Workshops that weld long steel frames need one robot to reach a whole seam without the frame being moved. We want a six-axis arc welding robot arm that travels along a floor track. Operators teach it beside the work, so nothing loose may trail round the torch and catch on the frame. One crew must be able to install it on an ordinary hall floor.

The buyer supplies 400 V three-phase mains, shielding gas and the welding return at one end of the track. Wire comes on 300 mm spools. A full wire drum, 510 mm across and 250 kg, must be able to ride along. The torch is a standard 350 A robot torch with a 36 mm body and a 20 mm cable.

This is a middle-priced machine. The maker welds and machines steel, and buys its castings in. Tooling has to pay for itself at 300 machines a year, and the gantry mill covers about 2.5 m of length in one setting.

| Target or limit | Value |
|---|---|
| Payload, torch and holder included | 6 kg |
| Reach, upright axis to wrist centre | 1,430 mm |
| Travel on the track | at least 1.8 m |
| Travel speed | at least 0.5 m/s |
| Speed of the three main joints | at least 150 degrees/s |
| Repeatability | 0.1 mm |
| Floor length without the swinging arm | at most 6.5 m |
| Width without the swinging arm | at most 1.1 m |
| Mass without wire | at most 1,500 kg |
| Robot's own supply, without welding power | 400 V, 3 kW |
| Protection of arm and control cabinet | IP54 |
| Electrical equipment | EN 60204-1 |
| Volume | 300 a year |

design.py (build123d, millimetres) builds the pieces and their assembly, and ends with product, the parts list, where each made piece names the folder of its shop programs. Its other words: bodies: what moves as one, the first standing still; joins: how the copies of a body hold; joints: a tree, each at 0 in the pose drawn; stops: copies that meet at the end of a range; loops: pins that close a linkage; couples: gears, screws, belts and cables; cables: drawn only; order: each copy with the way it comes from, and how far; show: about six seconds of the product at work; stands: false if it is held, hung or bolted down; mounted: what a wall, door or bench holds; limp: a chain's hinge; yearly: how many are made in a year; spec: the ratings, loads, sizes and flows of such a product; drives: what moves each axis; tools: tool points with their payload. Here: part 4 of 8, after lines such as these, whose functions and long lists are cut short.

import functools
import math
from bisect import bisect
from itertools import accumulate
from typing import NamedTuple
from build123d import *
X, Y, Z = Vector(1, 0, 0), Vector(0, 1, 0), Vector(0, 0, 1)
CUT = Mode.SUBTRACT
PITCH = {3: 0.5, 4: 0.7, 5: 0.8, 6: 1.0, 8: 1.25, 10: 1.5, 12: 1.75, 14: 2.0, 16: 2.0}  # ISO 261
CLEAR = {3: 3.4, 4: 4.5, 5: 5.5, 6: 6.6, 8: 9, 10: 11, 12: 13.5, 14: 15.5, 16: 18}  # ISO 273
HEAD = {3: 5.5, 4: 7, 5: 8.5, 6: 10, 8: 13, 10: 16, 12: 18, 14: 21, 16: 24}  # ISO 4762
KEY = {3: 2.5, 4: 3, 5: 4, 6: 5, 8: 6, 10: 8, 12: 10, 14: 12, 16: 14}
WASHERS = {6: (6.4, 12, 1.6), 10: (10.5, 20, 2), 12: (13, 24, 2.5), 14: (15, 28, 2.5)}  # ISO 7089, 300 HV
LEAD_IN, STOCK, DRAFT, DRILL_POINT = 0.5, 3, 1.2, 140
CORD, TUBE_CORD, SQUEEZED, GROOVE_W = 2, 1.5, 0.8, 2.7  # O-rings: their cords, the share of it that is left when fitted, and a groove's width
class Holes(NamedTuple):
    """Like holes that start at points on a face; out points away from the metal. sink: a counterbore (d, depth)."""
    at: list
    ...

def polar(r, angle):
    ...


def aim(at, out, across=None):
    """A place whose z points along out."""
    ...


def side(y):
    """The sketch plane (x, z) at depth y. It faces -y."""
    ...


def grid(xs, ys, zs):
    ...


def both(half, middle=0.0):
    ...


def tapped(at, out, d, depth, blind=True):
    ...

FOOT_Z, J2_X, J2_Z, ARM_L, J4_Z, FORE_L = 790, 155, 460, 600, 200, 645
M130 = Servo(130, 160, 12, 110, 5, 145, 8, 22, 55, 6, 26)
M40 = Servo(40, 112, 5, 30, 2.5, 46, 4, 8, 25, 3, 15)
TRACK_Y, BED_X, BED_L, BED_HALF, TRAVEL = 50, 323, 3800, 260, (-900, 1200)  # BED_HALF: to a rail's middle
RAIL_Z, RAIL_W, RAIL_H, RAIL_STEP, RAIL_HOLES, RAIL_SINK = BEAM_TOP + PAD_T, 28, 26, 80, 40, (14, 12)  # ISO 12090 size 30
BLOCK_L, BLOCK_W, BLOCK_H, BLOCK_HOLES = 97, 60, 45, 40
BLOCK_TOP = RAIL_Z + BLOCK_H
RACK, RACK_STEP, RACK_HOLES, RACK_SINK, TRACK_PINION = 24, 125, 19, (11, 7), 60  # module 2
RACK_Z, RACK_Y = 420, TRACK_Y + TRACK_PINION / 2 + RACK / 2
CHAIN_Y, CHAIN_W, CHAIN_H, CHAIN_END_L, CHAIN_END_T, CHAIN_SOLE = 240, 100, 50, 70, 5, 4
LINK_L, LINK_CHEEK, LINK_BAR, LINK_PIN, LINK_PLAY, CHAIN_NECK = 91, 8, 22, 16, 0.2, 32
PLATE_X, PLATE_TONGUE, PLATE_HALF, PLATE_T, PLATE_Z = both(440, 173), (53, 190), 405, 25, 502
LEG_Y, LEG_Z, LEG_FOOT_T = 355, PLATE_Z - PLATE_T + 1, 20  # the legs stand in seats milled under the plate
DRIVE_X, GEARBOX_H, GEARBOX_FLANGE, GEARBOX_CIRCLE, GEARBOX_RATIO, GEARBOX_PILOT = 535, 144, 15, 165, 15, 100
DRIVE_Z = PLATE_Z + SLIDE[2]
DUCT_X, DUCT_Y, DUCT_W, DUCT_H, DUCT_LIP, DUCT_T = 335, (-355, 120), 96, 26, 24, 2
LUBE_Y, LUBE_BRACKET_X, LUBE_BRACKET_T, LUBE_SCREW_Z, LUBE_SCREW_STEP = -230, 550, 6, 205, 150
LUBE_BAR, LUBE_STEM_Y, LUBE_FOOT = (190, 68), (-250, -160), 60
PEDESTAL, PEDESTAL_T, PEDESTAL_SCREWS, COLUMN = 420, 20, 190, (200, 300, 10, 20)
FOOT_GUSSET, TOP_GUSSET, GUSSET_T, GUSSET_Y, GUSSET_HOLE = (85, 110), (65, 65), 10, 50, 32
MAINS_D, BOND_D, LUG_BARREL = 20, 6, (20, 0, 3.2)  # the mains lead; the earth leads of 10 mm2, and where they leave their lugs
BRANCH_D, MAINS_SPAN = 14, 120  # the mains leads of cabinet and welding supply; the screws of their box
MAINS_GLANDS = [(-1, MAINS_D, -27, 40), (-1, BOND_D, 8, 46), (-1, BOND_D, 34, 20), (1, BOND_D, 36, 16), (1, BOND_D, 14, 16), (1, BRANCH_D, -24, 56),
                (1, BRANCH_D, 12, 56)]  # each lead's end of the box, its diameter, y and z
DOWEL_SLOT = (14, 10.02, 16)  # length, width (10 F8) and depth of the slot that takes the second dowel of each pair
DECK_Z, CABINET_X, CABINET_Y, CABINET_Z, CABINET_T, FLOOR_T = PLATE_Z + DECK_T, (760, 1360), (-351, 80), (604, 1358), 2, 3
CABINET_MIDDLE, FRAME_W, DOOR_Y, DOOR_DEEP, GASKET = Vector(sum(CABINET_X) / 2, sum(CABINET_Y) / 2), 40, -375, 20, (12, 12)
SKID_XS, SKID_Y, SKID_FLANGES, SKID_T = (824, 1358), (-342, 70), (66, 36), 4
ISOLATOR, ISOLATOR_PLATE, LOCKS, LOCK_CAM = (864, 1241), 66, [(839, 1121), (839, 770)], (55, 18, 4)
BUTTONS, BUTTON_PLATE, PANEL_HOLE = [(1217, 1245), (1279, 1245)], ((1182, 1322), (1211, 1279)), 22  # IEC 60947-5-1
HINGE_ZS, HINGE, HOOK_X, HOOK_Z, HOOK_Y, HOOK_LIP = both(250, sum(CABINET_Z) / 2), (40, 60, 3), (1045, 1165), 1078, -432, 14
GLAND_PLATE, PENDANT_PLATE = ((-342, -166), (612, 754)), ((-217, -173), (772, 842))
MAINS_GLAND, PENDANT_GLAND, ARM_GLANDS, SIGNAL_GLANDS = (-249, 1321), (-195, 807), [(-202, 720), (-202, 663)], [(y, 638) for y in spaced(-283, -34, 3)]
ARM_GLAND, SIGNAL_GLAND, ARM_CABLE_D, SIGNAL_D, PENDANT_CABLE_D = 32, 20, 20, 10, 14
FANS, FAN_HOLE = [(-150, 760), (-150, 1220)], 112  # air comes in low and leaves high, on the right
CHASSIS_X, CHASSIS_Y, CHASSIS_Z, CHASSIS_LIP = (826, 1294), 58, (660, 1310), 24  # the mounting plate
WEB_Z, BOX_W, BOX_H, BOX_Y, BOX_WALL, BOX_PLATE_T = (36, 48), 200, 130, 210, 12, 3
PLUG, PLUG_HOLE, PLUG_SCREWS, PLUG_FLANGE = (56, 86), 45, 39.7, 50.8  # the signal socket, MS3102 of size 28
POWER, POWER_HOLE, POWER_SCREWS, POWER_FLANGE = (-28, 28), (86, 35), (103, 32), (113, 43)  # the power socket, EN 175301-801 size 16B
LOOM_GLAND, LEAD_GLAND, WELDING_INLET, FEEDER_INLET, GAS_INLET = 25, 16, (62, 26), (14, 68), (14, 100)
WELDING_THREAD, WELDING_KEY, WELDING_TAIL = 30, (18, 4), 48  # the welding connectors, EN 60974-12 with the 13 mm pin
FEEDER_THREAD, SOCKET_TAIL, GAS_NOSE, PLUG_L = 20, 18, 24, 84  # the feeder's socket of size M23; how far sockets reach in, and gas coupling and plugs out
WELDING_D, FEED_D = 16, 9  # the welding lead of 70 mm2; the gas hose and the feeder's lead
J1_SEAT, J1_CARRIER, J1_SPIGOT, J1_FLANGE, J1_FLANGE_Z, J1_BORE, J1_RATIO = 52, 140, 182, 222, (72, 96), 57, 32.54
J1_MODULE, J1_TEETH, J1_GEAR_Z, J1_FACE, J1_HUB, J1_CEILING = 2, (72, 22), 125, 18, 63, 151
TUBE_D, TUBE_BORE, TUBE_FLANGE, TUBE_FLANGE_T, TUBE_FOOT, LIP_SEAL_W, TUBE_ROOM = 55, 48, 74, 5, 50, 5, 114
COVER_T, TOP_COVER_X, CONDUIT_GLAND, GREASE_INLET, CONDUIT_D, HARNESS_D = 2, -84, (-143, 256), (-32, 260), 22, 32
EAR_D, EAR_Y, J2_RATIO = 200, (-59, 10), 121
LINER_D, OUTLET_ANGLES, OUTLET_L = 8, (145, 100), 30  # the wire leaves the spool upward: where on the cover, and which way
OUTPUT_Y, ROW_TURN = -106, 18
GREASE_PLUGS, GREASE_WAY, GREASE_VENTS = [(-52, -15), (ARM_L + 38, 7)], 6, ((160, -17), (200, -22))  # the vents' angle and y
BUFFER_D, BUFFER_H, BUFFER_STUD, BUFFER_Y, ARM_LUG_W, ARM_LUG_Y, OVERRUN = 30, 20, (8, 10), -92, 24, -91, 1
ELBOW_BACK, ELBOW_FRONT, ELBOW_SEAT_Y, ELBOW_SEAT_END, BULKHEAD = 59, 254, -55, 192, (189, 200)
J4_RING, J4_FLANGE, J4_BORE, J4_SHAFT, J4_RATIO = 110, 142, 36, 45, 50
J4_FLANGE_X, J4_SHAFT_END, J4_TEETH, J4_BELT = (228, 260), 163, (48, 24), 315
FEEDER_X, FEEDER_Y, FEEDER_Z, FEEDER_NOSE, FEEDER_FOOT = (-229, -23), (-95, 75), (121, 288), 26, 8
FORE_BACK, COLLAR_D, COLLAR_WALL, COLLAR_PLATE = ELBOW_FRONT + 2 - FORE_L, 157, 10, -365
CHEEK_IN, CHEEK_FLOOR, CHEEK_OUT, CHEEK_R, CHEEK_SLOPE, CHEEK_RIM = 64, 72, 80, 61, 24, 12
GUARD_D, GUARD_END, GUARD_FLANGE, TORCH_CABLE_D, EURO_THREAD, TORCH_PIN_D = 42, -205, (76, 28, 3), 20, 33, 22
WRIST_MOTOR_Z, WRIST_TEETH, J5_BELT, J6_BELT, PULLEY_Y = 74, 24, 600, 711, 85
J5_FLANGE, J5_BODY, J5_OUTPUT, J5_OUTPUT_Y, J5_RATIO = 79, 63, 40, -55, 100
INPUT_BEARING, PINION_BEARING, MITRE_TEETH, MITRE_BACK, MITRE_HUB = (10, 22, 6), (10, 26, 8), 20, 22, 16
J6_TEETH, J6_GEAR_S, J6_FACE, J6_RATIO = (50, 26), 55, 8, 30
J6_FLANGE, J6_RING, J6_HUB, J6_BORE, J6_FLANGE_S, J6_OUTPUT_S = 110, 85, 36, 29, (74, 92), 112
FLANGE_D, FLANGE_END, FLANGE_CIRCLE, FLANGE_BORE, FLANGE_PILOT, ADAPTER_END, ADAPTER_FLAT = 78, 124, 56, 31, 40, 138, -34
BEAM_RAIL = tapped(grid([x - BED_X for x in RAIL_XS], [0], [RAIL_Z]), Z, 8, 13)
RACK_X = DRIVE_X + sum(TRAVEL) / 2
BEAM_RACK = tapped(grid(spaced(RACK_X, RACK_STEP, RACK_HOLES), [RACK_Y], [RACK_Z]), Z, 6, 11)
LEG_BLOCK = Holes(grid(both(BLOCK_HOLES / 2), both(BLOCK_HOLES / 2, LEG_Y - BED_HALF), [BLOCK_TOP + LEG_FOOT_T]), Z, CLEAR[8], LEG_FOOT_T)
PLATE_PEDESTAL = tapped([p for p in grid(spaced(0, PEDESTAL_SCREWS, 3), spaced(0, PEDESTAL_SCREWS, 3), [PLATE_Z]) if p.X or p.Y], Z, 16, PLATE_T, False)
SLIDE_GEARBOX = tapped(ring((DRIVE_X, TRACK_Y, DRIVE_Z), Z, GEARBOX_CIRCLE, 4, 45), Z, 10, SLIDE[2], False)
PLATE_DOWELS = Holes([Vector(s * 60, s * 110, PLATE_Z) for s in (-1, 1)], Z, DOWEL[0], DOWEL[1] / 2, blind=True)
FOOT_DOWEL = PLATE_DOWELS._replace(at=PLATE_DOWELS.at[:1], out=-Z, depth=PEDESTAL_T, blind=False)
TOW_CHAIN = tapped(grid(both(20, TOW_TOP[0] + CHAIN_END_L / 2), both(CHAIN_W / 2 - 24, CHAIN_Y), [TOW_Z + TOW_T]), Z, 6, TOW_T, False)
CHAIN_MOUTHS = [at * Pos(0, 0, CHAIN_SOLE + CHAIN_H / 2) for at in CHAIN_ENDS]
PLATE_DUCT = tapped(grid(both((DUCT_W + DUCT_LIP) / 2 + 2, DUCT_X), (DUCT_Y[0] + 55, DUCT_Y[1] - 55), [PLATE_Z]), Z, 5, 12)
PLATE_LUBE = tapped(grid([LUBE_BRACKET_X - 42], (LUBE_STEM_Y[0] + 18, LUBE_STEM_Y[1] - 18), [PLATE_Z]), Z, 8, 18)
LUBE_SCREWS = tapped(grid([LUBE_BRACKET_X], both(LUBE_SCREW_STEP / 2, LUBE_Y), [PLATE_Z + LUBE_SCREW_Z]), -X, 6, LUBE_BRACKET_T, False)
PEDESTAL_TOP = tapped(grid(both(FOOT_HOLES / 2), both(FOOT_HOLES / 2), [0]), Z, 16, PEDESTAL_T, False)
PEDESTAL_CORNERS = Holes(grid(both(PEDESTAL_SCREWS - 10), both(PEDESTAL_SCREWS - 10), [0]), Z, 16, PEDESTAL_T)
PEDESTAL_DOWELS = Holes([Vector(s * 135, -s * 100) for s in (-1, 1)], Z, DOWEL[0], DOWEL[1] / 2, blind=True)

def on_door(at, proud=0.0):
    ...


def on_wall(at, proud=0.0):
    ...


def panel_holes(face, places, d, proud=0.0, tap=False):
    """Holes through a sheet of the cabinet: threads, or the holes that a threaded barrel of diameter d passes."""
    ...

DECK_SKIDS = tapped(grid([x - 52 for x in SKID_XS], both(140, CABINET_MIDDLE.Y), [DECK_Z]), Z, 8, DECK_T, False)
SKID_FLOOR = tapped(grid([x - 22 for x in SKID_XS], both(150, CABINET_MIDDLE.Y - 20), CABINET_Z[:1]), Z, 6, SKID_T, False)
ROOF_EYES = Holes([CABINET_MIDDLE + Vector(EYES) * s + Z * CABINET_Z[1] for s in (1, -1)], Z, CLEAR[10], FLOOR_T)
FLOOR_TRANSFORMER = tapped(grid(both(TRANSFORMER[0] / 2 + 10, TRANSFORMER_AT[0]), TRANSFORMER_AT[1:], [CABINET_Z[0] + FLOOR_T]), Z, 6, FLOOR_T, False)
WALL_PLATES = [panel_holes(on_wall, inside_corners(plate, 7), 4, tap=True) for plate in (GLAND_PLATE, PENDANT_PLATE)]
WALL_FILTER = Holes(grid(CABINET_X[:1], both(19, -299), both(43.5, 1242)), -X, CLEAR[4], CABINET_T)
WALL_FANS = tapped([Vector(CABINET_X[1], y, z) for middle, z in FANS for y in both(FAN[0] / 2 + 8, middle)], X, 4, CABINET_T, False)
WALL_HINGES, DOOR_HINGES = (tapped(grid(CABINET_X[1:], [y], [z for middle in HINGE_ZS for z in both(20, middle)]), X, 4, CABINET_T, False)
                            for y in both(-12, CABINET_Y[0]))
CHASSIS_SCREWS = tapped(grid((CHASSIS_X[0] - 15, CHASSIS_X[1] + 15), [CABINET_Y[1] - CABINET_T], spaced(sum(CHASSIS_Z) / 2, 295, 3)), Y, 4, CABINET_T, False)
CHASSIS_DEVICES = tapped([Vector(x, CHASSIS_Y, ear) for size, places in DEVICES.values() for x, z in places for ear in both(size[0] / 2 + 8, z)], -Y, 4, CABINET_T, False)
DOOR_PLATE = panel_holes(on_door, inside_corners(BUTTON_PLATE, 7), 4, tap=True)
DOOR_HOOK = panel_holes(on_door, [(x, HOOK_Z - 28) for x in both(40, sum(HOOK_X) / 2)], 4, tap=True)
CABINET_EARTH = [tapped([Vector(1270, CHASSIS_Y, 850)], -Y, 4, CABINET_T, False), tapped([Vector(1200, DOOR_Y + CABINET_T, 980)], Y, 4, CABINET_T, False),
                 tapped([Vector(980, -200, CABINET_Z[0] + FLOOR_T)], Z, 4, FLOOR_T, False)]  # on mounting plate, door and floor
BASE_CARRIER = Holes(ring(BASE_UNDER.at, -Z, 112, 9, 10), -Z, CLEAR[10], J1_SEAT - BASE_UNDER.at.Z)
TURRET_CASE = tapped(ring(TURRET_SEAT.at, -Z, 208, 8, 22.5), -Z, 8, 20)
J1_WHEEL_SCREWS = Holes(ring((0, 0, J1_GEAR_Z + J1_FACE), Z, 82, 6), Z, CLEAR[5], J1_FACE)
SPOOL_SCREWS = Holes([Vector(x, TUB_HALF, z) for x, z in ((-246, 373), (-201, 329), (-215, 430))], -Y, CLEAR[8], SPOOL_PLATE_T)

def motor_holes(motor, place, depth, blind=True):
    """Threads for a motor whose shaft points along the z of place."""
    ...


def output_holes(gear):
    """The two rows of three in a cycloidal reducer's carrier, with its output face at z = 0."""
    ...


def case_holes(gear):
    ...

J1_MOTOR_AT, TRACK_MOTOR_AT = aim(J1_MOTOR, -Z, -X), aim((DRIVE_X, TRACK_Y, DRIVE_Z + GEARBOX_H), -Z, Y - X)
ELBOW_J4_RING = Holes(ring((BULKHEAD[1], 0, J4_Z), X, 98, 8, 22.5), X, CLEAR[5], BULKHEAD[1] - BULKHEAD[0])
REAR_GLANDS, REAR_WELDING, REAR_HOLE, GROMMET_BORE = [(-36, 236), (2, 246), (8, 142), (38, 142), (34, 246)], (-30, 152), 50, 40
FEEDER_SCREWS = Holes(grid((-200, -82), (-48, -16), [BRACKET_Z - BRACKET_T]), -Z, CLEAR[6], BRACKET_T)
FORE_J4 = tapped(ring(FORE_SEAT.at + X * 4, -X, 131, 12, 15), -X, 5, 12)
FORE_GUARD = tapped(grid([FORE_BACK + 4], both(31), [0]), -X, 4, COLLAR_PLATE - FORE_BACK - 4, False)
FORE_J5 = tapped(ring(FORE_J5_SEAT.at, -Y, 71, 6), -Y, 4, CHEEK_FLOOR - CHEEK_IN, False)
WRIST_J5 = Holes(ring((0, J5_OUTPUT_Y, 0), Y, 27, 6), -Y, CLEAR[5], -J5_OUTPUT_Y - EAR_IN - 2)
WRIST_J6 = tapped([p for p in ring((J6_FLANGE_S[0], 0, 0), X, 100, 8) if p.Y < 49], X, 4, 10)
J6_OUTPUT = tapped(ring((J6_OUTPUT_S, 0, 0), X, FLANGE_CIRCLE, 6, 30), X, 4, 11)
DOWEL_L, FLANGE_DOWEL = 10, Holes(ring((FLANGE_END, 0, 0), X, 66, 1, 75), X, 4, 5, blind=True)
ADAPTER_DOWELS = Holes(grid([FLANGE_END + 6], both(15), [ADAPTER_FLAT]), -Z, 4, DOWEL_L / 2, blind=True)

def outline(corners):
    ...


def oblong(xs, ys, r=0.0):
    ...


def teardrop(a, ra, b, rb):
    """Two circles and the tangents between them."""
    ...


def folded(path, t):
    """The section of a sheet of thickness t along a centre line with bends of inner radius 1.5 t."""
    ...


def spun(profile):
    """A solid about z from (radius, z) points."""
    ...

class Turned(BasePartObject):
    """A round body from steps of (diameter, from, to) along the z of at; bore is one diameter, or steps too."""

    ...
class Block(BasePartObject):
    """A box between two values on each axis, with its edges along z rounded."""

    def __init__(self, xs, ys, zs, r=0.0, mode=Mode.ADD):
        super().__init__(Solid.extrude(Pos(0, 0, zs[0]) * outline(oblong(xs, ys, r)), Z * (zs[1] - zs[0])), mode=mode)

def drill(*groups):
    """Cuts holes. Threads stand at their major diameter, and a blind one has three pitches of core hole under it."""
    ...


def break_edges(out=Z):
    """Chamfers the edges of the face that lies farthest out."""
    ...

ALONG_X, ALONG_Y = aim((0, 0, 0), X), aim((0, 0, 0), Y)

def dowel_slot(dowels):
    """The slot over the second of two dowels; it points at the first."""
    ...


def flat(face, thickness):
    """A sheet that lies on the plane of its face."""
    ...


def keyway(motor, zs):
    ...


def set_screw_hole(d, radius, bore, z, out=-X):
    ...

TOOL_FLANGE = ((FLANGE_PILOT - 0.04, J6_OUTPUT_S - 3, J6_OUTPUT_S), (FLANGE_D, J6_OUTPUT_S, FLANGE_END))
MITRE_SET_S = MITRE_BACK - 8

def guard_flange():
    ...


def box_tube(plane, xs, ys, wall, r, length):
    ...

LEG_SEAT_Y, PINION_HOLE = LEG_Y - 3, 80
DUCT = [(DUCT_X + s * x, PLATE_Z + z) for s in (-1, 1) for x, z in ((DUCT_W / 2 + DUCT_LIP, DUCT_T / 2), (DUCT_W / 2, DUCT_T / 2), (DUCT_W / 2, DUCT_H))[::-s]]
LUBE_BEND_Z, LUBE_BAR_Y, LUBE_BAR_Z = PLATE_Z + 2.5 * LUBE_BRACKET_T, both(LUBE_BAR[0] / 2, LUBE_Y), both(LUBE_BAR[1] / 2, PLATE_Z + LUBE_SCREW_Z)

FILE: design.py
LUBE_TEE = [(LUBE_STEM_Y[1], LUBE_BEND_Z, 0), (LUBE_STEM_Y[1], LUBE_BAR_Z[0], 8), (LUBE_BAR_Y[1], LUBE_BAR_Z[0], 8), (LUBE_BAR_Y[1], LUBE_BAR_Z[1], 8),
            (LUBE_BAR_Y[0], LUBE_BAR_Z[1], 8), (LUBE_BAR_Y[0], LUBE_BAR_Z[0], 8), (LUBE_STEM_Y[0], LUBE_BAR_Z[0], 8), (LUBE_STEM_Y[0], LUBE_BEND_Z, 0)]


def make_cable_duct():
    with BuildPart() as duct:
        extrude(side(DUCT_Y[1]) * folded(DUCT, DUCT_T), DUCT_Y[1] - DUCT_Y[0])
        drill(PLATE_DUCT.clearance(DUCT_T))
    return duct.part


def make_lubricator_bracket():
    stem, foot = LUBE_BRACKET_X + LUBE_BRACKET_T / 2, PLATE_Z + LUBE_BRACKET_T / 2
    with BuildPart() as bracket:
        extrude(Plane.YZ.offset(LUBE_BRACKET_X) * outline(LUBE_TEE), LUBE_BRACKET_T)
        extrude(side(LUBE_STEM_Y[1]) * folded([(LUBE_BRACKET_X - LUBE_FOOT, foot), (stem, foot), (stem, LUBE_BEND_Z + 5)], LUBE_BRACKET_T),
                LUBE_STEM_Y[1] - LUBE_STEM_Y[0])
        drill(PLATE_LUBE.clearance(LUBE_BRACKET_T), LUBE_SCREWS)
    return bracket.part


COLUMN_Z = (PLATE_Z + PEDESTAL_T - FOOT_Z, -PEDESTAL_T)


def make_pedestal_column():
    return box_tube(Plane.XY.offset(COLUMN_Z[0]), both(COLUMN[0] / 2), both(COLUMN[1] / 2), *COLUMN[2:], COLUMN_Z[1] - COLUMN_Z[0])


def make_pedestal_top():
    with BuildPart() as top:
        Block(both(PEDESTAL / 2), both(PEDESTAL / 2), (-PEDESTAL_T, 0), 3)
        break_edges()
        drill(PEDESTAL_TOP, PEDESTAL_CORNERS, PEDESTAL_DOWELS)
    return top.part


def make_pedestal_foot():
    with BuildPart() as foot:
        Block(both(PEDESTAL / 2), both(PEDESTAL / 2), (PLATE_Z, PLATE_Z + PEDESTAL_T), 3)
        break_edges()
        Turned((30, PLATE_Z, PLATE_Z + PEDESTAL_T), mode=CUT)  # vents the column
        drill(PLATE_PEDESTAL.clearance(PEDESTAL_T), FOOT_DOWEL)
        extrude(dowel_slot(PLATE_DOWELS), DOWEL_SLOT[2], mode=CUT)
    return foot.part


def gusset(wide, high):
    return outline([(10, 0, 0), (wide, 0, 0), (wide, 8, 0), (8, high, 0), (0, high, 0), (0, 10, 0)])


def make_foot_gusset():
    with BuildPart() as plate:
        with BuildSketch(side(GUSSET_T / 2)):
            add(gusset(*FOOT_GUSSET))
            with Locations((29, 36)):
                Circle(GUSSET_HOLE / 2, mode=CUT)
        extrude(amount=GUSSET_T)
    return plate.part


def make_top_gusset():
    return flat(side(GUSSET_T / 2) * gusset(*TOP_GUSSET), GUSSET_T)


# ---- Control cabinet

SHELL_X, SHELL_Z = (CABINET_X[0] + CABINET_T / 2, CABINET_X[1] - CABINET_T / 2), (CABINET_Z[0] + FLOOR_T, CABINET_Z[1] - FLOOR_T)
CABINET_WALLS = [(SHELL_X[0], CABINET_Y[0]), *((x, CABINET_Y[1] - CABINET_T / 2) for x in SHELL_X), (SHELL_X[1], CABINET_Y[0])]
WALL_HOLES = [panel_holes(on_wall, [MAINS_GLAND, PENDANT_GLAND], LOOM_GLAND), WALL_FILTER, CHASSIS_SCREWS.clearance(CABINET_T),
              Holes([Vector(CABINET_X[1], *at) for at in FANS], X, FAN_HOLE, CABINET_T)]
WALL_THREADS = [*WALL_PLATES, WALL_FANS, WALL_HINGES]
DOOR_HOLES, DOOR_THREADS = panel_holes(on_door, [ISOLATOR, *LOCKS, *BUTTONS], PANEL_HOLE), [DOOR_PLATE, DOOR_HOOK, DOOR_HINGES, CABINET_EARTH[1]]
DOOR_RELIEF = 3 * CABINET_T
SKID = [(-SKID_FLANGES[0], DECK_Z + SKID_T / 2), (0, DECK_Z + SKID_T / 2), (0, CABINET_Z[0] - SKID_T / 2), (-SKID_FLANGES[1], CABINET_Z[0] - SKID_T / 2)]
SKID_HOLES = [holes._replace(at=holes.at[:2]).moved(Pos(-SKID_XS[0])) for holes in (DECK_SKIDS.clearance(SKID_T), SKID_FLOOR)]
CHASSIS = [(x + s * lip, y) for s, x in zip((-1, 1), CHASSIS_X)
           for lip, y in ((CHASSIS_LIP, CABINET_Y[1] - 1.5 * CABINET_T), (0, CABINET_Y[1] - 1.5 * CABINET_T), (0, CHASSIS_Y + CABINET_T / 2))[::-s]]
HOOK = [(y, HOOK_Z - CABINET_T / 2 + z) for y, z in ((DOOR_Y - CABINET_T / 2, -40), (DOOR_Y - CABINET_T / 2, 0), (HOOK_Y, 0), (HOOK_Y, HOOK_LIP))]


def within(spans, by, r=0.0):
    """A rectangle that stays so far inside two spans."""
    return outline(oblong(*((a + by, b - by) for a, b in spans), r))


def gland_window():
    (front, back), (low, high) = GLAND_PLATE
    return Plane.YZ.offset(CABINET_X[0]) * outline([(y, z, 2) for y, z in (
        (front + 7, low + 18), (front + 18, low + 7), (back - 18, low + 7), (back - 7, low + 18), (back - 7, high - 18), (back - 18, high - 7), (front + 18, high - 7),
        (front + 7, high - 18))])


def make_cabinet_shell():
    with BuildPart() as shell:
        extrude(Pos(0, 0, SHELL_Z[0]) * folded(CABINET_WALLS, CABINET_T), SHELL_Z[1] - SHELL_Z[0])
        extrude(gland_window(), CABINET_T, mode=CUT)
        drill(*WALL_HOLES, *WALL_THREADS)
    return shell.part


def cabinet_plan():
    (left, right), (front, back), r = CABINET_X, CABINET_Y, 2.5 * CABINET_T
    return outline([(left, front, 0), (right, front, 0), (right, back, r), (left, back, r)])


def make_cabinet_roof():
    with BuildPart() as roof:
        extrude(Pos(0, 0, SHELL_Z[1]) * cabinet_plan(), FLOOR_T)
        drill(ROOF_EYES)
    return roof.part


def make_cabinet_floor():
    with BuildPart() as floor:
        extrude(Pos(0, 0, CABINET_Z[0]) * cabinet_plan(), FLOOR_T)
        drill(SKID_FLOOR.clearance(FLOOR_T), FLOOR_TRANSFORMER, CABINET_EARTH[2])
    return floor.part


def make_cabinet_frame():
    with BuildPart() as frame:
        with BuildSketch(side(CABINET_Y[0])):
            add(within((CABINET_X, CABINET_Z), 0, 2))
            add(within((CABINET_X, CABINET_Z), FRAME_W, 10), mode=CUT)
        extrude(amount=CABINET_T)
    return frame.part

def make_cabinet_door():
    """A pan: its four edges are folded back, with a relief at each corner."""
    t, face, rim = CABINET_T, DOOR_Y + CABINET_T / 2, DOOR_Y + DOOR_DEEP
    across, upward = ([(a + t / 2, rim), (a + t / 2, face), (b - t / 2, face), (b - t / 2, rim)] for a, b in (CABINET_X, CABINET_Z))
    with BuildPart() as door:
        extrude(Pos(0, 0, CABINET_Z[0] + DOOR_RELIEF) * folded(across, t), CABINET_Z[1] - CABINET_Z[0] - 2 * DOOR_RELIEF)
        extrude(Plane.YZ.offset(CABINET_X[0] + DOOR_RELIEF) * folded([p[::-1] for p in upward], t), CABINET_X[1] - CABINET_X[0] - 2 * DOOR_RELIEF)
        drill(DOOR_HOLES, *DOOR_THREADS)
    return door.part


def make_cabinet_skid():
    with BuildPart() as skid:
        extrude(side(SKID_Y[1]) * folded(SKID, SKID_T), SKID_Y[1] - SKID_Y[0])
        drill(*SKID_HOLES)
    return skid.part


def make_mounting_plate():
    with BuildPart() as plate:
        extrude(Pos(0, 0, CHASSIS_Z[0]) * folded(CHASSIS, CABINET_T), CHASSIS_Z[1] - CHASSIS_Z[0])
        drill(CHASSIS_SCREWS, CHASSIS_DEVICES, CABINET_EARTH[0])
    return plate.part


def make_gland_plate():
    with BuildPart() as plate:
        extrude(Plane.YZ.offset(CABINET_X[0] - CABINET_T) * within(GLAND_PLATE, 0, 4), CABINET_T)
        drill(WALL_PLATES[0].clearance(CABINET_T), panel_holes(on_wall, ARM_GLANDS, ARM_GLAND, CABINET_T), panel_holes(on_wall, SIGNAL_GLANDS, SIGNAL_GLAND, CABINET_T))
    return plate.part


def make_pendant_gland_plate():
    with BuildPart() as plate:
        extrude(Plane.YZ.offset(CABINET_X[0] - CABINET_T) * within(PENDANT_PLATE, 0, 4), CABINET_T)
        drill(WALL_PLATES[1].clearance(CABINET_T), panel_holes(on_wall, [PENDANT_GLAND], LOOM_GLAND, CABINET_T))
    return plate.part


def make_button_plate():
    with BuildPart() as plate:
        extrude(side(DOOR_Y) * within(BUTTON_PLATE, 0, 4), CABINET_T)
        drill(DOOR_PLATE.clearance(CABINET_T), panel_holes(on_door, BUTTONS, PANEL_HOLE, CABINET_T))
    return plate.part


def make_pendant_hook():
    with BuildPart() as hook:
        extrude(Plane.YZ.offset(HOOK_X[0]) * folded(HOOK, CABINET_T), HOOK_X[1] - HOOK_X[0])
        drill(DOOR_HOOK.clearance(CABINET_T))
    return hook.part


# ---- Bought parts: their mounting sizes are the catalogues'

def hexagon(across, z0, z1, at=Location(), mode=Mode.ADD):
    add(at * Solid.extrude(Pos(0, 0, z0) * outline([(*polar(across / math.sqrt(3), a), 0) for a in range(0, 360, 60)]), Z * (z1 - z0)), mode=mode)


@functools.cache
def make_screw(standard, d, length):
    r, tip = d / 2, 0.6 * PITCH[d]
    shank = [(0, -length), (r - tip, -length), (r, tip - length), (r, 0)]
    head, top = {"ISO4762": ([(HEAD[d] / 2, 0), (HEAD[d] / 2, 0.9 * d), (HEAD[d] / 2 - 0.1 * d, d)], d),
                 "ISO7380": ([(0.9 * d, 0), (0.9 * d, 0.1 * d), (0.72 * d, 0.36 * d), (0.42 * d, 0.55 * d)], 0.55 * d), "ISO4026": ([], 0)}[standard]
    with BuildPart() as screw:
        add(spun([*shank, *head, (0, top)]))
        hexagon(KEY[d] if standard == "ISO4762" else 0.5 * d, top - 0.45 * d, top, mode=CUT)
    return screw.part


def make_round(*steps, bore=0, lead=0.0):
    with BuildPart() as piece:
        Turned(*steps, bore=bore, lead=lead)
    return piece.part


def make_washer(size):
    hole, d, thickness = WASHERS[size]
    return make_round((d, 0, thickness), bore=hole)


def make_nut(d, across, height):
    with BuildPart() as nut:
        hexagon(across, 0, height)
        Turned((d, 0, height), mode=CUT)
    return nut.part


def make_gland(d, across, passage):
    with BuildPart() as gland:
        hexagon(across, 0, 0.45 * d)
        add(spun([(0, -9), (d / 2, -9), (d / 2, 0.45 * d), (across / 2 - 1, 0.45 * d), (across / 2 - 2, 0.75 * d), (passage / 2 + 1.5, 0.9 * d), (0, 0.9 * d)]))
        Turned((passage, -9, d), mode=CUT)
    return gland.part


def make_o_ring(bore, cord=CORD):
    with BuildPart() as seal:
        Torus((bore + cord) / 2, cord / 2)
    return seal.part


def make_lip_seal(shaft, seat):
    return make_round((seat + 0.2, 0, LIP_SEAL_W), bore=((shaft + 2, 0, 1), (shaft - 0.4, 1, 2), (shaft + 2, 2, LIP_SEAL_W)))


def make_ring_lug(size=6):
    with BuildPart() as lug:
        Turned((12, 0, 1))
        Block((0, 11), both(2.5), (0, 1))
        Turned((6, 10, LUG_BARREL[0]), at=Pos(0, 0, LUG_BARREL[2]) * ALONG_X)
        Turned((CLEAR[size], 0, 1), mode=CUT)
    return lug.part


def make_grease_inlet():
    with BuildPart() as inlet:
        Turned((10, -9, 0), (20, 0, 4), bore=4, lead=LEAD_IN)
        hexagon(6, 0, 4, mode=CUT)
    return inlet.part


def make_inner_ring(size, shoulder):
    return make_round((shoulder, 0, size[2]), bore=((size[0], 0, size[2]),), lead=0.3)


def make_outer_ring(size, shoulder):
    lip = size[1] - (size[1] - shoulder) / 2.5
    return make_round((size[1], 0, size[2]), bore=((lip, 0, 0.3), (shoulder + 0.1, 0.3, size[2] - 0.3), (lip, size[2] - 0.3, size[2])))


def plug_size(motor):
    return max(8, round(motor.frame / 7))


def motor_plug(motor, encoder, s):
    """Where a lead leaves the power or the encoder plug, toward y of sign s."""
    size = plug_size(motor)
    return Vector((motor.frame + size) / 2, s * size * 0.8, -motor.length * 0.47 - encoder * (size + 3))


def rotor_steps(motor, gap=0.0):
    back, front = -0.6 * motor.length, -motor.flange - 4
    return (motor.shaft + gap / 5, back - 10 - gap, back - gap), (0.45 * motor.frame + gap, back - gap, front + gap), (motor.shaft + gap / 5, front + gap,
                                                                                                                       motor.reach)


def make_stator(motor):
    half, size, cap = motor.frame / 2, plug_size(motor), motor.cap
    notch = motor.circle / math.sqrt(8) - HEAD[motor.screw] / 2 - 1.5
    with BuildPart() as stator:
        Block(both(half), both(half), (-motor.flange, 0), 0.06 * motor.frame)
        Block(both(half), both(notch), (cap - motor.length, -motor.flange), 2)
        Block(both(notch), both(half), (cap - motor.length, -motor.flange), 2)
        Turned((0.66 * motor.frame, -motor.length, cap - motor.length + 1), lead=1)
        Turned((motor.pilot - 0.04, 0, motor.spigot))
        for encoder in (0, 1):
            p = motor_plug(motor, encoder, 1)
            Block((half, half + size), both(p.Y), both(size / 2, p.Z), 1)
        Turned(*rotor_steps(motor, 0.5), mode=CUT)
        drill(motor_holes(motor, Location(), 0).clearance(motor.flange))
    return stator.part


def make_rotor(motor):
    with BuildPart() as rotor:
        Turned(*rotor_steps(motor), lead=0.4)
        Block((0, motor.shaft / 2 + 0.4 * motor.key), both(motor.key / 2), (0.45 * motor.reach, motor.reach - 2))
    return rotor.part


def carrier_steps(gear, gap=0.0):
    return (gear.carrier + gap, 0, 14 - gap), (gear.carrier + 12 + gap, 14 - gap, gear.case_end - 6 + gap), (gear.carrier + gap, gear.case_end - 6 + gap,
                                                                                                             gear.case_end)


def input_steps(gear, gap=0.0):
    d = gear.motor.shaft + 10 + gap
    return (d, 36 - gap, 42 - gap), (d + 6, 42 - gap, 48 + gap), (d, 48 + gap, EAR_Y[1] - OUTPUT_Y - 8)


def seal_groove(d, z):
    """The groove for an O-ring in a spigot that goes into a bore of diameter d."""
    Turned((d + 1, *both(GROOVE_W / 2, z)), bore=d - 2 * SQUEEZED * CORD, mode=CUT)


CASE_SEAL_AT = 7  # past the flange


def make_cycloid_case(gear):
    with BuildPart() as case:
        Turned((gear.spigot - 0.04, 8, gear.flange_at[0]), (gear.flange, *gear.flange_at), (gear.spigot - 0.04, gear.flange_at[1], gear.case_end), lead=LEAD_IN)
        Turned(*carrier_steps(gear, 0.1), mode=CUT)
        seal_groove(gear.spigot, gear.flange_at[1] + CASE_SEAL_AT)
        drill(case_holes(gear))
    return case.part


def face_seal_d(gear):
    """The bore of the O-ring between a carrier and the lower arm."""
    return gear.carrier - 10


def make_cycloid_carrier(gear, plug):
    orbit = 0.31 * gear.carrier
    with BuildPart() as carrier:
        Turned((gear.carrier - 0.04, 0, 14), *carrier_steps(gear)[1:], lead=LEAD_IN)
        with PolarLocations(orbit, 3):  # planet gears on the eccentric shafts
            Turned((12, gear.case_end, gear.case_end + 3), (2 * orbit - gear.motor.shaft - 10.4, gear.case_end + 3, gear.length - 2),
                   (12, gear.length - 2, gear.length))
        Turned(*input_steps(gear, 0.1), mode=CUT)
        Turned((face_seal_d(gear) + 2 * CORD, 0, SQUEEZED * CORD), bore=face_seal_d(gear) + 2 * CORD - 2 * GROOVE_W, mode=CUT)
        drill(output_holes(gear), Holes([Vector(plug.X, plug.Y)], -Z, GREASE_WAY, gear.case_end))
    return carrier.part


def make_cycloid_input(gear):
    end, top = EAR_Y[1] - OUTPUT_Y - gear.motor.reach - 1, input_steps(gear)[2][2]
    with BuildPart() as sleeve:
        Turned(*input_steps(gear))
        Turned((gear.motor.shaft, end, top), mode=CUT)
        keyway(gear.motor, (end, top))
    return sleeve.part


def j1_carrier_steps(gap=0.0):
    return (J1_CARRIER - 0.04 + gap, J1_SEAT, 64 - gap), (164 + gap, 64 - gap, 106 + gap), (150 + gap, 106 + gap, 120)


def j1_hub_steps(gap=0.0):
    return (98 + gap, 98 - gap, 106 + gap), (92 + gap, 106 + gap, J1_GEAR_Z), (J1_HUB - 0.04, J1_GEAR_Z, J1_GEAR_Z + 6)


J1_CARRIER_THREADS, J1_HUB_THREADS = BASE_CARRIER.tapping(10, 17), J1_WHEEL_SCREWS.tapping(5, 10)


def make_j1_reducer_case():
    with BuildPart() as case:
        Turned((J1_SPIGOT - 0.12, 58, J1_FLANGE_Z[0]), (J1_FLANGE, *J1_FLANGE_Z), (J1_SPIGOT - 0.12, J1_FLANGE_Z[1], 112), lead=LEAD_IN)
        Turned(*j1_carrier_steps(0.1), mode=CUT)
        seal_groove(J1_SPIGOT, J1_FLANGE_Z[1] + CASE_SEAL_AT)
        drill(TURRET_CASE.clearance(J1_FLANGE_Z[1] - J1_FLANGE_Z[0]))
    return case.part


def make_j1_reducer_carrier():
    with BuildPart() as carrier:
        Turned(*j1_carrier_steps(), bore=J1_BORE, lead=LEAD_IN)
        Turned(*j1_hub_steps(0.1), mode=CUT)
        drill(J1_CARRIER_THREADS)
    return carrier.part


def make_j1_centre_gear():
    with BuildPart() as hub:
        Turned(*j1_hub_steps(), bore=J1_BORE)
        drill(J1_HUB_THREADS)
    return hub.part


class Wave(NamedTuple):
    """A strain wave unit along z: its fixed ring, its output and its wave generator as steps, with their holes."""
    fixed: tuple
    output: tuple
    generator: tuple
    bore: float
    fixed_holes: Holes
    output_holes: Holes


J4_AT, J5_AT = aim((0, 0, J4_Z), X), aim((0, 0, 0), -Y)
J4_WAVE = Wave(((J4_RING - 0.04, BULKHEAD[1], J4_FLANGE_X[0] - 0.5), (104, J4_FLANGE_X[0] - 0.5, 238), (116, 238, 250)), ((J4_FLANGE - 0.04, *J4_FLANGE_X),),
               ((J4_SHAFT, J4_SHAFT_END, 206), (80, 206, 224), (J4_SHAFT, 224, J4_FLANGE_X[1] - 1)), J4_BORE,
               ELBOW_J4_RING._replace(out=-X, d=5, depth=12, tap=True, blind=True).moved(J4_AT.inverse()),
               FORE_J4.clearance(J4_FLANGE_X[1] - J4_FLANGE_X[0]).moved(J4_AT.inverse() * Pos(FORE_L, 0, J4_Z)))
J5_WAVE = Wave(((J5_BODY - 0.04, 62, CHEEK_FLOOR), (J5_FLANGE, CHEEK_FLOOR, CHEEK_OUT)), ((J5_OUTPUT - 0.04, -J5_OUTPUT_Y, 65), (50, 65, 70)),
               ((42, 70.5, 77), (8, 77, PULLEY_Y + 12)), 0,
               FORE_J5.clearance(CHEEK_OUT - CHEEK_FLOOR).moved(J5_AT.inverse()),
               WRIST_J5._replace(out=Y, d=5, depth=8, tap=True, blind=True).moved(J5_AT.inverse()))
J6_WAVE = Wave(((J6_FLANGE - 0.04, *J6_FLANGE_S),), ((88, 78, 86), (78, 86, J6_FLANGE_S[1] + 0.5), (J6_RING, J6_FLANGE_S[1] + 0.5, J6_OUTPUT_S)),
               ((J6_HUB, J6_GEAR_S - 1, 82), (62, 82, 94), (J6_HUB, 94, J6_OUTPUT_S - 6)), J6_BORE,
               WRIST_J6.clearance(J6_FLANGE_S[1] - J6_FLANGE_S[0]).moved(ALONG_X.inverse()), J6_OUTPUT.moved(ALONG_X.inverse()))


def running_room(steps):
    """The room that steps need to turn in."""
    for d, a, b in steps:
        Turned((d + 0.1, a - 0.05, b + 0.05), mode=CUT)


def make_wave_ring(wave):
    with BuildPart() as fixed:
        Turned(*wave.fixed, lead=0.3)
        running_room(wave.generator + wave.output * (wave is not J4_WAVE))
        drill(wave.fixed_holes)
    return fixed.part


def make_wave_output(wave):
    with BuildPart() as output:
        Turned(*wave.output, bore=wave.bore, lead=0.3)
        running_room(wave.generator + wave.fixed * (wave is J4_WAVE))
        if wave is J6_WAVE:
            Turned((FLANGE_PILOT, TOOL_FLANGE[0][1] - SQUEEZED * TUBE_CORD, J6_OUTPUT_S), mode=CUT)
        drill(wave.output_holes)
    return output.part


def make_j5_generator():
    with BuildPart() as generator:
        Turned(*J5_WAVE.generator)
        Block((-M40.shaft / 2 - 0.4 * M40.key, 0), both(M40.key / 2), (PULLEY_Y + 1, PULLEY_Y + 11))
    return generator.part


def pulley_d(pitch, teeth):
    return pitch * teeth / math.pi - {3: 0.76, 5: 1.14}[pitch]


def pulley_set(pitch, teeth, bore, hub):
    return set_screw_hole(4 if hub else 3, bore / 2 + 7 if hub else pulley_d(pitch, teeth) / 2, bore, -hub / 2 if hub else 6)


def make_pulley(pitch, teeth, bore, hub, motor=None):
    """An HTD pulley for a 9 mm belt, which runs from z = 1.5 to 10.5. One that isn't keyed has no flanges, so that the belt slides on."""
    d = pulley_d(pitch, teeth)
    with BuildPart() as pulley:
        with BuildSketch(Plane.XY.offset(1)):
            Circle(d / 2)
            with PolarLocations(d / 2 - 0.12 * pitch, teeth):
                Circle(0.3 * pitch, mode=CUT)
        extrude(amount=10)
        rim = d + pitch if motor else d - pitch
        Turned(*[(bore + 14, -hub, 0)] * bool(hub), (rim, 0, 1))
        Turned((rim, 11, 12))
        Turned((bore, -hub, 12), mode=CUT)
        if motor:
            keyway(motor, (-hub, 12))
        drill(pulley_set(pitch, teeth, bore, hub))
    return pulley.part


def make_belt(pitch, teeth, centres):  # without its teeth
    a, b = (pulley_d(pitch, n) / 2 for n in teeth)
    with BuildPart() as belt:
        with BuildSketch(Plane.XY.offset(1.5)):
            add(teardrop((0, 0), a + 0.36 * pitch, (centres, 0), b + 0.36 * pitch))
            add(teardrop((0, 0), a, (centres, 0), b), mode=CUT)
        extrude(amount=9)
    return belt.part


MITRE_SET = set_screw_hole(3, MITRE_HUB / 2, 8, MITRE_SET_S)


def make_mitre_gear():
    """Module 1, with the apex of its cone at the origin."""
    cone, root = MITRE_TEETH / math.sqrt(2), 1.3
    on_cone = lambda up, across, f: Vector(cone + up, across * math.sqrt(2), cone - up) * (f / math.sqrt(2))
    tooth = [(-root - 0.3, 0.86), (-0.45, 0.84), (0, 0.71), (0.5, 0.52), (0.95, 0.28)]
    ends = [Wire.make_polygon([on_cone(up, s * half, f) for s in (-1, 1) for up, half in tooth[::-s]]) for f in (0.72, 1)]
    (r0, _, z0), (r1, _, z1) = on_cone(-root, 0, 0.7), on_cone(-root, 0, 1.02)
    with BuildPart() as gear:
        add(spun([(4, z0), (r0, z0), (r1, z1), (MITRE_HUB / 2, z1 + r1 - MITRE_HUB / 2), (MITRE_HUB / 2, MITRE_BACK), (4, MITRE_BACK)]))
        with PolarLocations(0, MITRE_TEETH):
            add(Solid.make_loft(ends, ruled=True))
        drill(MITRE_SET)
    return gear.part


def rail_section(gap=0.0):
    half = [(RAIL_W / 2, 0), (RAIL_W / 2, 8), (RAIL_W / 2 - 4, 12), (RAIL_W / 2 - 4, 16), (RAIL_W / 2, 20), (RAIL_W / 2, RAIL_H + gap)]
    return Plane.YZ * outline([(s * (y + gap), RAIL_Z + z, 0) for s in (-1, 1) for y, z in half[::-s]])


def make_rail():
    with BuildPart() as rail:
        extrude(rail_section(), RAIL_STEP * RAIL_HOLES / 2, both=True)
        drill(BEAM_RAIL.clearance(RAIL_H, RAIL_SINK))
    return rail.part


BLOCK_THREADS = LEG_BLOCK.tapping(8, 11)


def make_rail_block():
    with BuildPart() as block:
        Block(both(BLOCK_L / 2), both(BLOCK_W / 2, LEG_Y - BED_HALF), (RAIL_Z + 6, BLOCK_TOP), 1)
        extrude(Pos(0, LEG_Y - BED_HALF) * rail_section(0.04), BLOCK_L, both=True, mode=CUT)
        drill(BLOCK_THREADS)
    return block.part


def make_rack():  # rack and pinion are drawn to their pitch lines, without teeth
    with BuildPart() as rack:
        Block(both(RACK_STEP * RACK_HOLES / 2, RACK_X), both(RACK / 2, RACK_Y), (RACK_Z, RACK_Z + RACK))
        drill(BEAM_RACK.clearance(RACK, RACK_SINK))
    return rack.part


DRIVE = Pos(DRIVE_X, TRACK_Y, DRIVE_Z)
PINION_Z, PINION_KEY = (RACK_Z + 1 - DRIVE_Z, RACK_Z + RACK - DRIVE_Z), 10  # DIN 6885
GEARBOX_OUTPUT = ((32, PINION_Z[0] + 0.5, PINION_Z[1]), (40, PINION_Z[1], -30), (55, -30, 10), (76, 10, 54))
GEARBOX_END = tapped([Z * GEARBOX_OUTPUT[0][1]], -Z, 12, 28)
GEARBOX_INPUT = ((40, 54.5, 64), (48, 64, 74), (40, 74, GEARBOX_H - 8))
GEARBOX_MOTOR = motor_holes(M130, DRIVE.inverse() * TRACK_MOTOR_AT, 18, False)


def make_track_gearbox():
    with BuildPart() as gearbox:
        Block(both(70), both(70), (0, GEARBOX_FLANGE), 8)
        Turned((PINION_HOLE - 10, -32, -12), (GEARBOX_PILOT - 0.04, -12, 0), (120, 0, GEARBOX_H - 18))
        with Locations(Rot(0, 0, 45)):
            Block(both(M130.frame / 2), both(M130.frame / 2), (GEARBOX_H - 18, GEARBOX_H), 8)
        running_room(GEARBOX_OUTPUT + GEARBOX_INPUT)
        Turned((M130.pilot, GEARBOX_H - 8, GEARBOX_H), mode=CUT)
        drill(SLIDE_GEARBOX.clearance(GEARBOX_FLANGE).moved(DRIVE.inverse()), GEARBOX_MOTOR)
    return gearbox.part


def make_gearbox_output():
    with BuildPart() as shaft:
        Turned(*GEARBOX_OUTPUT, lead=LEAD_IN)
        Block((0, GEARBOX_OUTPUT[0][0] / 2 + 3), both(PINION_KEY / 2), (PINION_Z[0] + 2, PINION_Z[1] - 2))
        drill(GEARBOX_END)
    return shaft.part


def make_track_pinion():
    with BuildPart() as pinion:
        Turned((TRACK_PINION - 0.5, *PINION_Z), bore=GEARBOX_OUTPUT[0][0], lead=0.3)
        Block((0, GEARBOX_OUTPUT[0][0] / 2 + 3.3), both(PINION_KEY / 2), PINION_Z, mode=CUT)
    return pinion.part


def make_gearbox_input():
    zs = (GEARBOX_H - M130.reach - 1, GEARBOX_H)
    with BuildPart() as sleeve:
        Turned(*GEARBOX_INPUT)
        Turned((M130.shaft, *zs), mode=CUT)
        keyway(M130, zs)
    return sleeve.part


def make_diamond_pin():
    """A dowel whose upper half is relieved along y, toward the round one."""
    d = ADAPTER_DOWELS.d
    with BuildPart() as pin:
        Turned((d, 0, DOWEL_L), lead=0.4)
        with BuildSketch(Plane.XY.offset(DOWEL_L / 2)):
            Circle(d)
            Polygon((0.7 * d, 0), (0, 0.35 * d), (-0.7 * d, 0), (0, -0.35 * d), mode=CUT)
        extrude(amount=DOWEL_L / 2, mode=CUT)
    return pin.part


def make_buffer():
    return make_round((BUFFER_STUD[0], -BUFFER_STUD[1], 0), (BUFFER_D, 0, BUFFER_H), lead=1)


def chain_cheeks(pin, root, inner):
    """The two cheeks at one end of a link, from x = root to their pivot: inner ones with pins, or outer ones with eyes."""
    y = CHAIN_W / 2 - LINK_CHEEK / 2 - inner * (LINK_CHEEK + LINK_PLAY)
    for s in (-1, 1):
        Turned((CHAIN_H, *both(LINK_CHEEK / 2, s * y)), at=Pos(pin) * ALONG_Y)
        Block(sorted((pin, root)), both(LINK_CHEEK / 2, s * y), both(CHAIN_H / 2))
        if inner:
            Turned((LINK_PIN - LINK_PLAY, *sorted((s * y, s * CHAIN_W / 2))), at=Pos(pin) * ALONG_Y)
    if not inner:
        Turned((LINK_PIN, *both(CHAIN_W / 2)), at=Pos(pin) * ALONG_Y, mode=CUT)


CHAIN_ROOM = both(CHAIN_W / 2 - 2 * LINK_CHEEK - LINK_PLAY)


def make_chain_link():  # without the stops in its cheeks
    with BuildPart() as link:
        Block(both(LINK_BAR / 2, LINK_L / 2), both(CHAIN_W / 2), both(CHAIN_H / 2))
        Block((0, LINK_L), CHAIN_ROOM, both(CHAIN_H / 2 - CHAIN_END_T), mode=CUT)
        chain_cheeks(0, LINK_L / 2, False)
        chain_cheeks(LINK_L, LINK_L / 2, True)
    return link.part


def make_chain_end(inner):
    """An end bracket of the energy chain, about its middle line: cheeks for the first link, a floor and a strain relief bar."""
    with BuildPart() as end:
        Block((0, CHAIN_END_L), both(CHAIN_W / 2), (-CHAIN_SOLE - CHAIN_H / 2, CHAIN_H / 2))
        Block((0, CHAIN_END_L), CHAIN_ROOM, (CHAIN_END_T - CHAIN_H / 2, CHAIN_H), mode=CUT)
        Block(both(8, CHAIN_END_L / 2), both(CHAIN_W / 2), (CHAIN_H / 2 - CHAIN_END_T, CHAIN_H / 2))
        chain_cheeks(-CHAIN_NECK, 0, inner)
        drill(TOW_CHAIN.moved(CHAIN_MOUTHS[0].inverse()).clearance(CHAIN_END_T + CHAIN_SOLE))
    return end.part


def make_saddle(d, span):
    """A two-hole clamp over a conduit that runs along x."""
    with BuildPart() as saddle:
        with BuildSketch(Plane.YZ):
            add(outline([(-d / 2 - 1.5, 0, 0), (d / 2 + 1.5, 0, 0), (d / 2 + 1.5, d + 1.5, d / 2 + 1.5), (-d / 2 - 1.5, d + 1.5, d / 2 + 1.5)]))
            add(outline(oblong(both(span / 2 + 6), (0, 1.5))))
            add(outline([(-d / 2, -1, 0), (d / 2, -1, 0), (d / 2, d, d / 2), (-d / 2, d, d / 2)]), mode=CUT)
        extrude(amount=7, both=True)
        drill(Holes(grid([0], both(span / 2), [1.5]), Z, CLEAR[5], 1.5))
    return saddle.part


CLIP_RISE = 24


def make_conduit_clip():
    with BuildPart() as clip:
        Turned((CONDUIT_D + 3, -6, 6), bore=CONDUIT_D, at=Pos(0, CLIP_RISE, CONDUIT_D / 2 + 1.4) * ALONG_X)
        Block(both(6), (-6, CLIP_RISE), (0, 1.4))
        drill(Holes([Z * 1.4], Z, CLEAR[4], 1.4))
    return clip.part


def make_eared_box(size, span, screw, ear=3):
    """A moulded box on z = 0 with two screw ears along x."""
    with BuildPart() as box:
        Block(both(size[0] / 2), both(size[1] / 2), (0, size[2]), 3)
        Block(both(span / 2 + screw + 1), both(screw + 2), (0, ear), 3)
        drill(Holes(grid(both(span / 2), [0], [ear]), Z, CLEAR[screw], ear))
    return box.part


def make_mains_box():
    with BuildPart() as box:
        add(Rot(0, 0, 90) * make_eared_box((MAINS_BOX[1], MAINS_BOX[0], MAINS_BOX[2]), MAINS_SPAN, 5))
        for end, d, y, z in MAINS_GLANDS:
            at = aim((end * MAINS_BOX[0] / 2, y, z), X * end)
            hexagon(1.2 * d + 8, 0, 4 + d / 2, at)
            Turned((d + 5, 0, d + 8), at=at, lead=1)
    return box.part


def make_welding_connector():
    """A panel plug in an insulating body, with a screw terminal for the lead in its tail."""
    with BuildPart() as plug:
        Turned((WELDING_THREAD - 4, -WELDING_TAIL, -15), (WELDING_THREAD, -15, 0), (42, 0, 6), (36, 6, 32), lead=1)
        Turned((24, 8, 32), bore=13, mode=CUT)
        Block((0, WELDING_KEY[0]), both(WELDING_KEY[1] / 2), (0.5 - BOX_PLATE_T, 0))
    return plug.part


def make_feeder_socket():
    with BuildPart() as socket:
        hexagon(24, 0, 4)
        Turned((FEEDER_THREAD - 4, -SOCKET_TAIL, -10), (FEEDER_THREAD, -10, 0), (23, 0, 22), lead=LEAD_IN)
        Turned((19, 8, 22), mode=CUT)
        Block((8, 10), both(1), (8, 20))  # key
    return socket.part


def make_gas_coupling():
    with BuildPart() as coupling:
        hexagon(20, 0, 6)
        Turned((FEED_D + 2, -SOCKET_TAIL, -9), (LEAD_GLAND, -9, GAS_NOSE), lead=LEAD_IN)
        Turned((5, -SOCKET_TAIL, GAS_NOSE), mode=CUT)
    return coupling.part


def make_socket():
    with BuildPart() as socket:
        Block(both(PLUG_FLANGE / 2), both(PLUG_FLANGE / 2), (0, 3), 4)
        Turned((PLUG_HOLE - 3.5, -SOCKET_TAIL, 0), (PLUG_HOLE - 0.5, 0, 24), lead=LEAD_IN)
        Turned((PLUG_HOLE - 6, 8, 24), mode=CUT)
        Block((PLUG_HOLE / 2 - 5, PLUG_HOLE / 2 - 2), both(1.5), (8, 22))  # key
        drill(Holes(grid(both(PLUG_SCREWS / 2), both(PLUG_SCREWS / 2), [3]), Z, CLEAR[3], 3))
    return socket.part


def make_power_socket():
    with BuildPart() as socket:
        Block(*(both(size / 2) for size in POWER_FLANGE), (0, 4), 4)
        Block(*(both(size / 2 - 1) for size in POWER_HOLE), (-SOCKET_TAIL, 0), 2)
        Block(both(POWER_HOLE[0] / 2 + 3), both(POWER_HOLE[1] / 2 + 2), (4, 28), 4)
        Block(*(both(size / 2 - 2) for size in POWER_HOLE), (10, 28), 2, mode=CUT)
        Block(both(2, 12), (POWER_HOLE[1] / 2 - 5, POWER_HOLE[1] / 2), (10, 26))  # key
        drill(Holes(grid(*(both(size / 2) for size in POWER_SCREWS), [4]), Z, CLEAR[4], 4))
    return socket.part


def make_cable_guard():
    """Corrugated conduit with a flange, and open on top where the motor leads leave it."""
    start, t = COLLAR_PLATE + GUARD_FLANGE[2], GUARD_FLANGE[2]
    crests = range(start + 4, GUARD_END - 6, 7)
    with BuildPart() as guard:
        Turned(*[(d, x + a, x + b) for x in crests for d, a, b in ((GUARD_D - 5, 0, 3), (GUARD_D, 3, 7))], bore=GUARD_D - 8, at=ALONG_X)
        Turned((GUARD_D, start, start + 4), at=ALONG_X)
        extrude(Plane.YZ.offset(start) * guard_flange(), t)
        Turned((GUARD_D - 8, start, start + 4), at=ALONG_X, mode=CUT)
        Block((start, start + 33), both(18), (2, 30), mode=CUT)
        drill(GUARD_SCREWS.shifted(t).clearance(t))
    return guard.part


GUARD_SCREWS = FORE_GUARD.shifted(-FORE_GUARD.depth, out=X)
FEEDER_THREADS = FEEDER_SCREWS.tapping(6, 12)
EURO_X, EURO_L = FEEDER_X[1] + FEEDER_NOSE + 8, (18, 90)  # the Euro socket's thread, and the plug on it
FEEDER_PORTS = {"control": (0, 255, 30, 34), "welding": (30, 200, 22, 16), "wire": (0, J4_Z, LINER_D + 2, 14), "gas": (-52, 156, 13, 26)}  # y, z, diameter, length
GAS_PORTS = [tapped([Vector(x, y, FEEDER_PORTS["gas"][1])], out, 10, 11)
             for x, y, out in ((FEEDER_X[0], FEEDER_PORTS["gas"][0], -X), (FEEDER_X[1] + 17, -74, X))]

def make_wire_feeder():
    (x0, x1), (y0, y1), (z0, z1), latch = FEEDER_X, FEEDER_Y, FEEDER_Z, make_feeder_latch()
    with BuildPart() as feeder:
        extrude(Pos(0, 0, z0) * outline([(x0, y0, 3), (x1, y0, 3), (x1 + FEEDER_NOSE, y0 + 50, 3), (x1 + FEEDER_NOSE, y1, 3), (x0, y1, 3)]), z1 - z0)
        extrude(Plane.YZ.offset(x0) * outline([(y0 + 22, z0, 3), (y1, z0, 3), (y1, z1, 3), (y0 + 8, z1, 3), (y0, z1 - 8, 3), (y0, z0 + 22, 3)]), 300,
                mode=Mode.INTERSECT)
        for x in (x0 + 44, x1 - 48):  # louvres
            for z in (z1 - 24, z1 - 42, z0 + 75, z0 + 56, z0 + 37):
                add(Solid.make_loft([(side(y) * outline(oblong(both(half, x), (z - 4, z + high)))).outer_wire()
                                     for y, half, high in ((y0 + 0.5, 30, 6), (y0 - 4.5, 25, -2))]))
        for p in FEEDER_THREADS.at:
            Turned((16, 0, FEEDER_FOOT), at=Pos(p))
        Turned((44, -8, 0), (EURO_THREAD, 0, EURO_L[0]), at=aim((EURO_X, 0, J4_Z), X))  # Euro torch socket
        Turned((18, -20, 0), at=aim(GAS_PORTS[1].at[0], X))
        Turned((5, -2, 1.5), at=aim((x1 + 0.14 * FEEDER_NOSE, y0 + 7, z1 - 24), Vector(50, -FEEDER_NOSE).normalized(), Z), lead=0.6)  # the screw of its lid
        for name in ("control", "welding", "wire"):
            y, z, d, length = FEEDER_PORTS[name]
            Turned((d + 4, 0, 6), (d, 6, length), at=aim((x0, y, z), -X))
        add(latch, mode=CUT)
        drill(FEEDER_THREADS, *GAS_PORTS)
    return feeder.part


def make_euro_plug():
    """The rear end of the torch cable, with its union nut."""
    thread, length = EURO_L
    with BuildPart() as plug:
        Turned((46, 2, 26), (GROMMET_BORE - 2, 26, length - 24), (TORCH_CABLE_D + 6, length - 24, length), lead=1)
        Turned((EURO_THREAD, 0, thread), mode=CUT)
    return plug.part


def make_feeder_latch():
    x, z = FEEDER_X[1] + FEEDER_NOSE, J4_Z + 26
    tee = [(x, z + 40, 0), (x - 4, z + 40, 0), (x - 4, z + 45, 0), (x - 8, z + 45, 0), (x - 8, z + 15, 0), (x - 4, z + 15, 0), (x - 4, z + 20, 0),
           (x, z + 20, 0)]
    return flat(side(34) * outline([(x, z, 0), (x + 16, z, 4), (x + 16, FEEDER_Z[1] - 14, 6), (x, FEEDER_Z[1] + 2, 0), *tee]), 56)


def make_hose_fitting():
    _, _, d, length = FEEDER_PORTS["gas"]
    with BuildPart() as fitting:
        Turned((10, -8, 0), (d, 0, length), lead=0.5)
        hexagon(d + 2, 10, 18)
    return fitting.part


SPOOL_THREADS = SPOOL_SCREWS.tapping(8, 13)
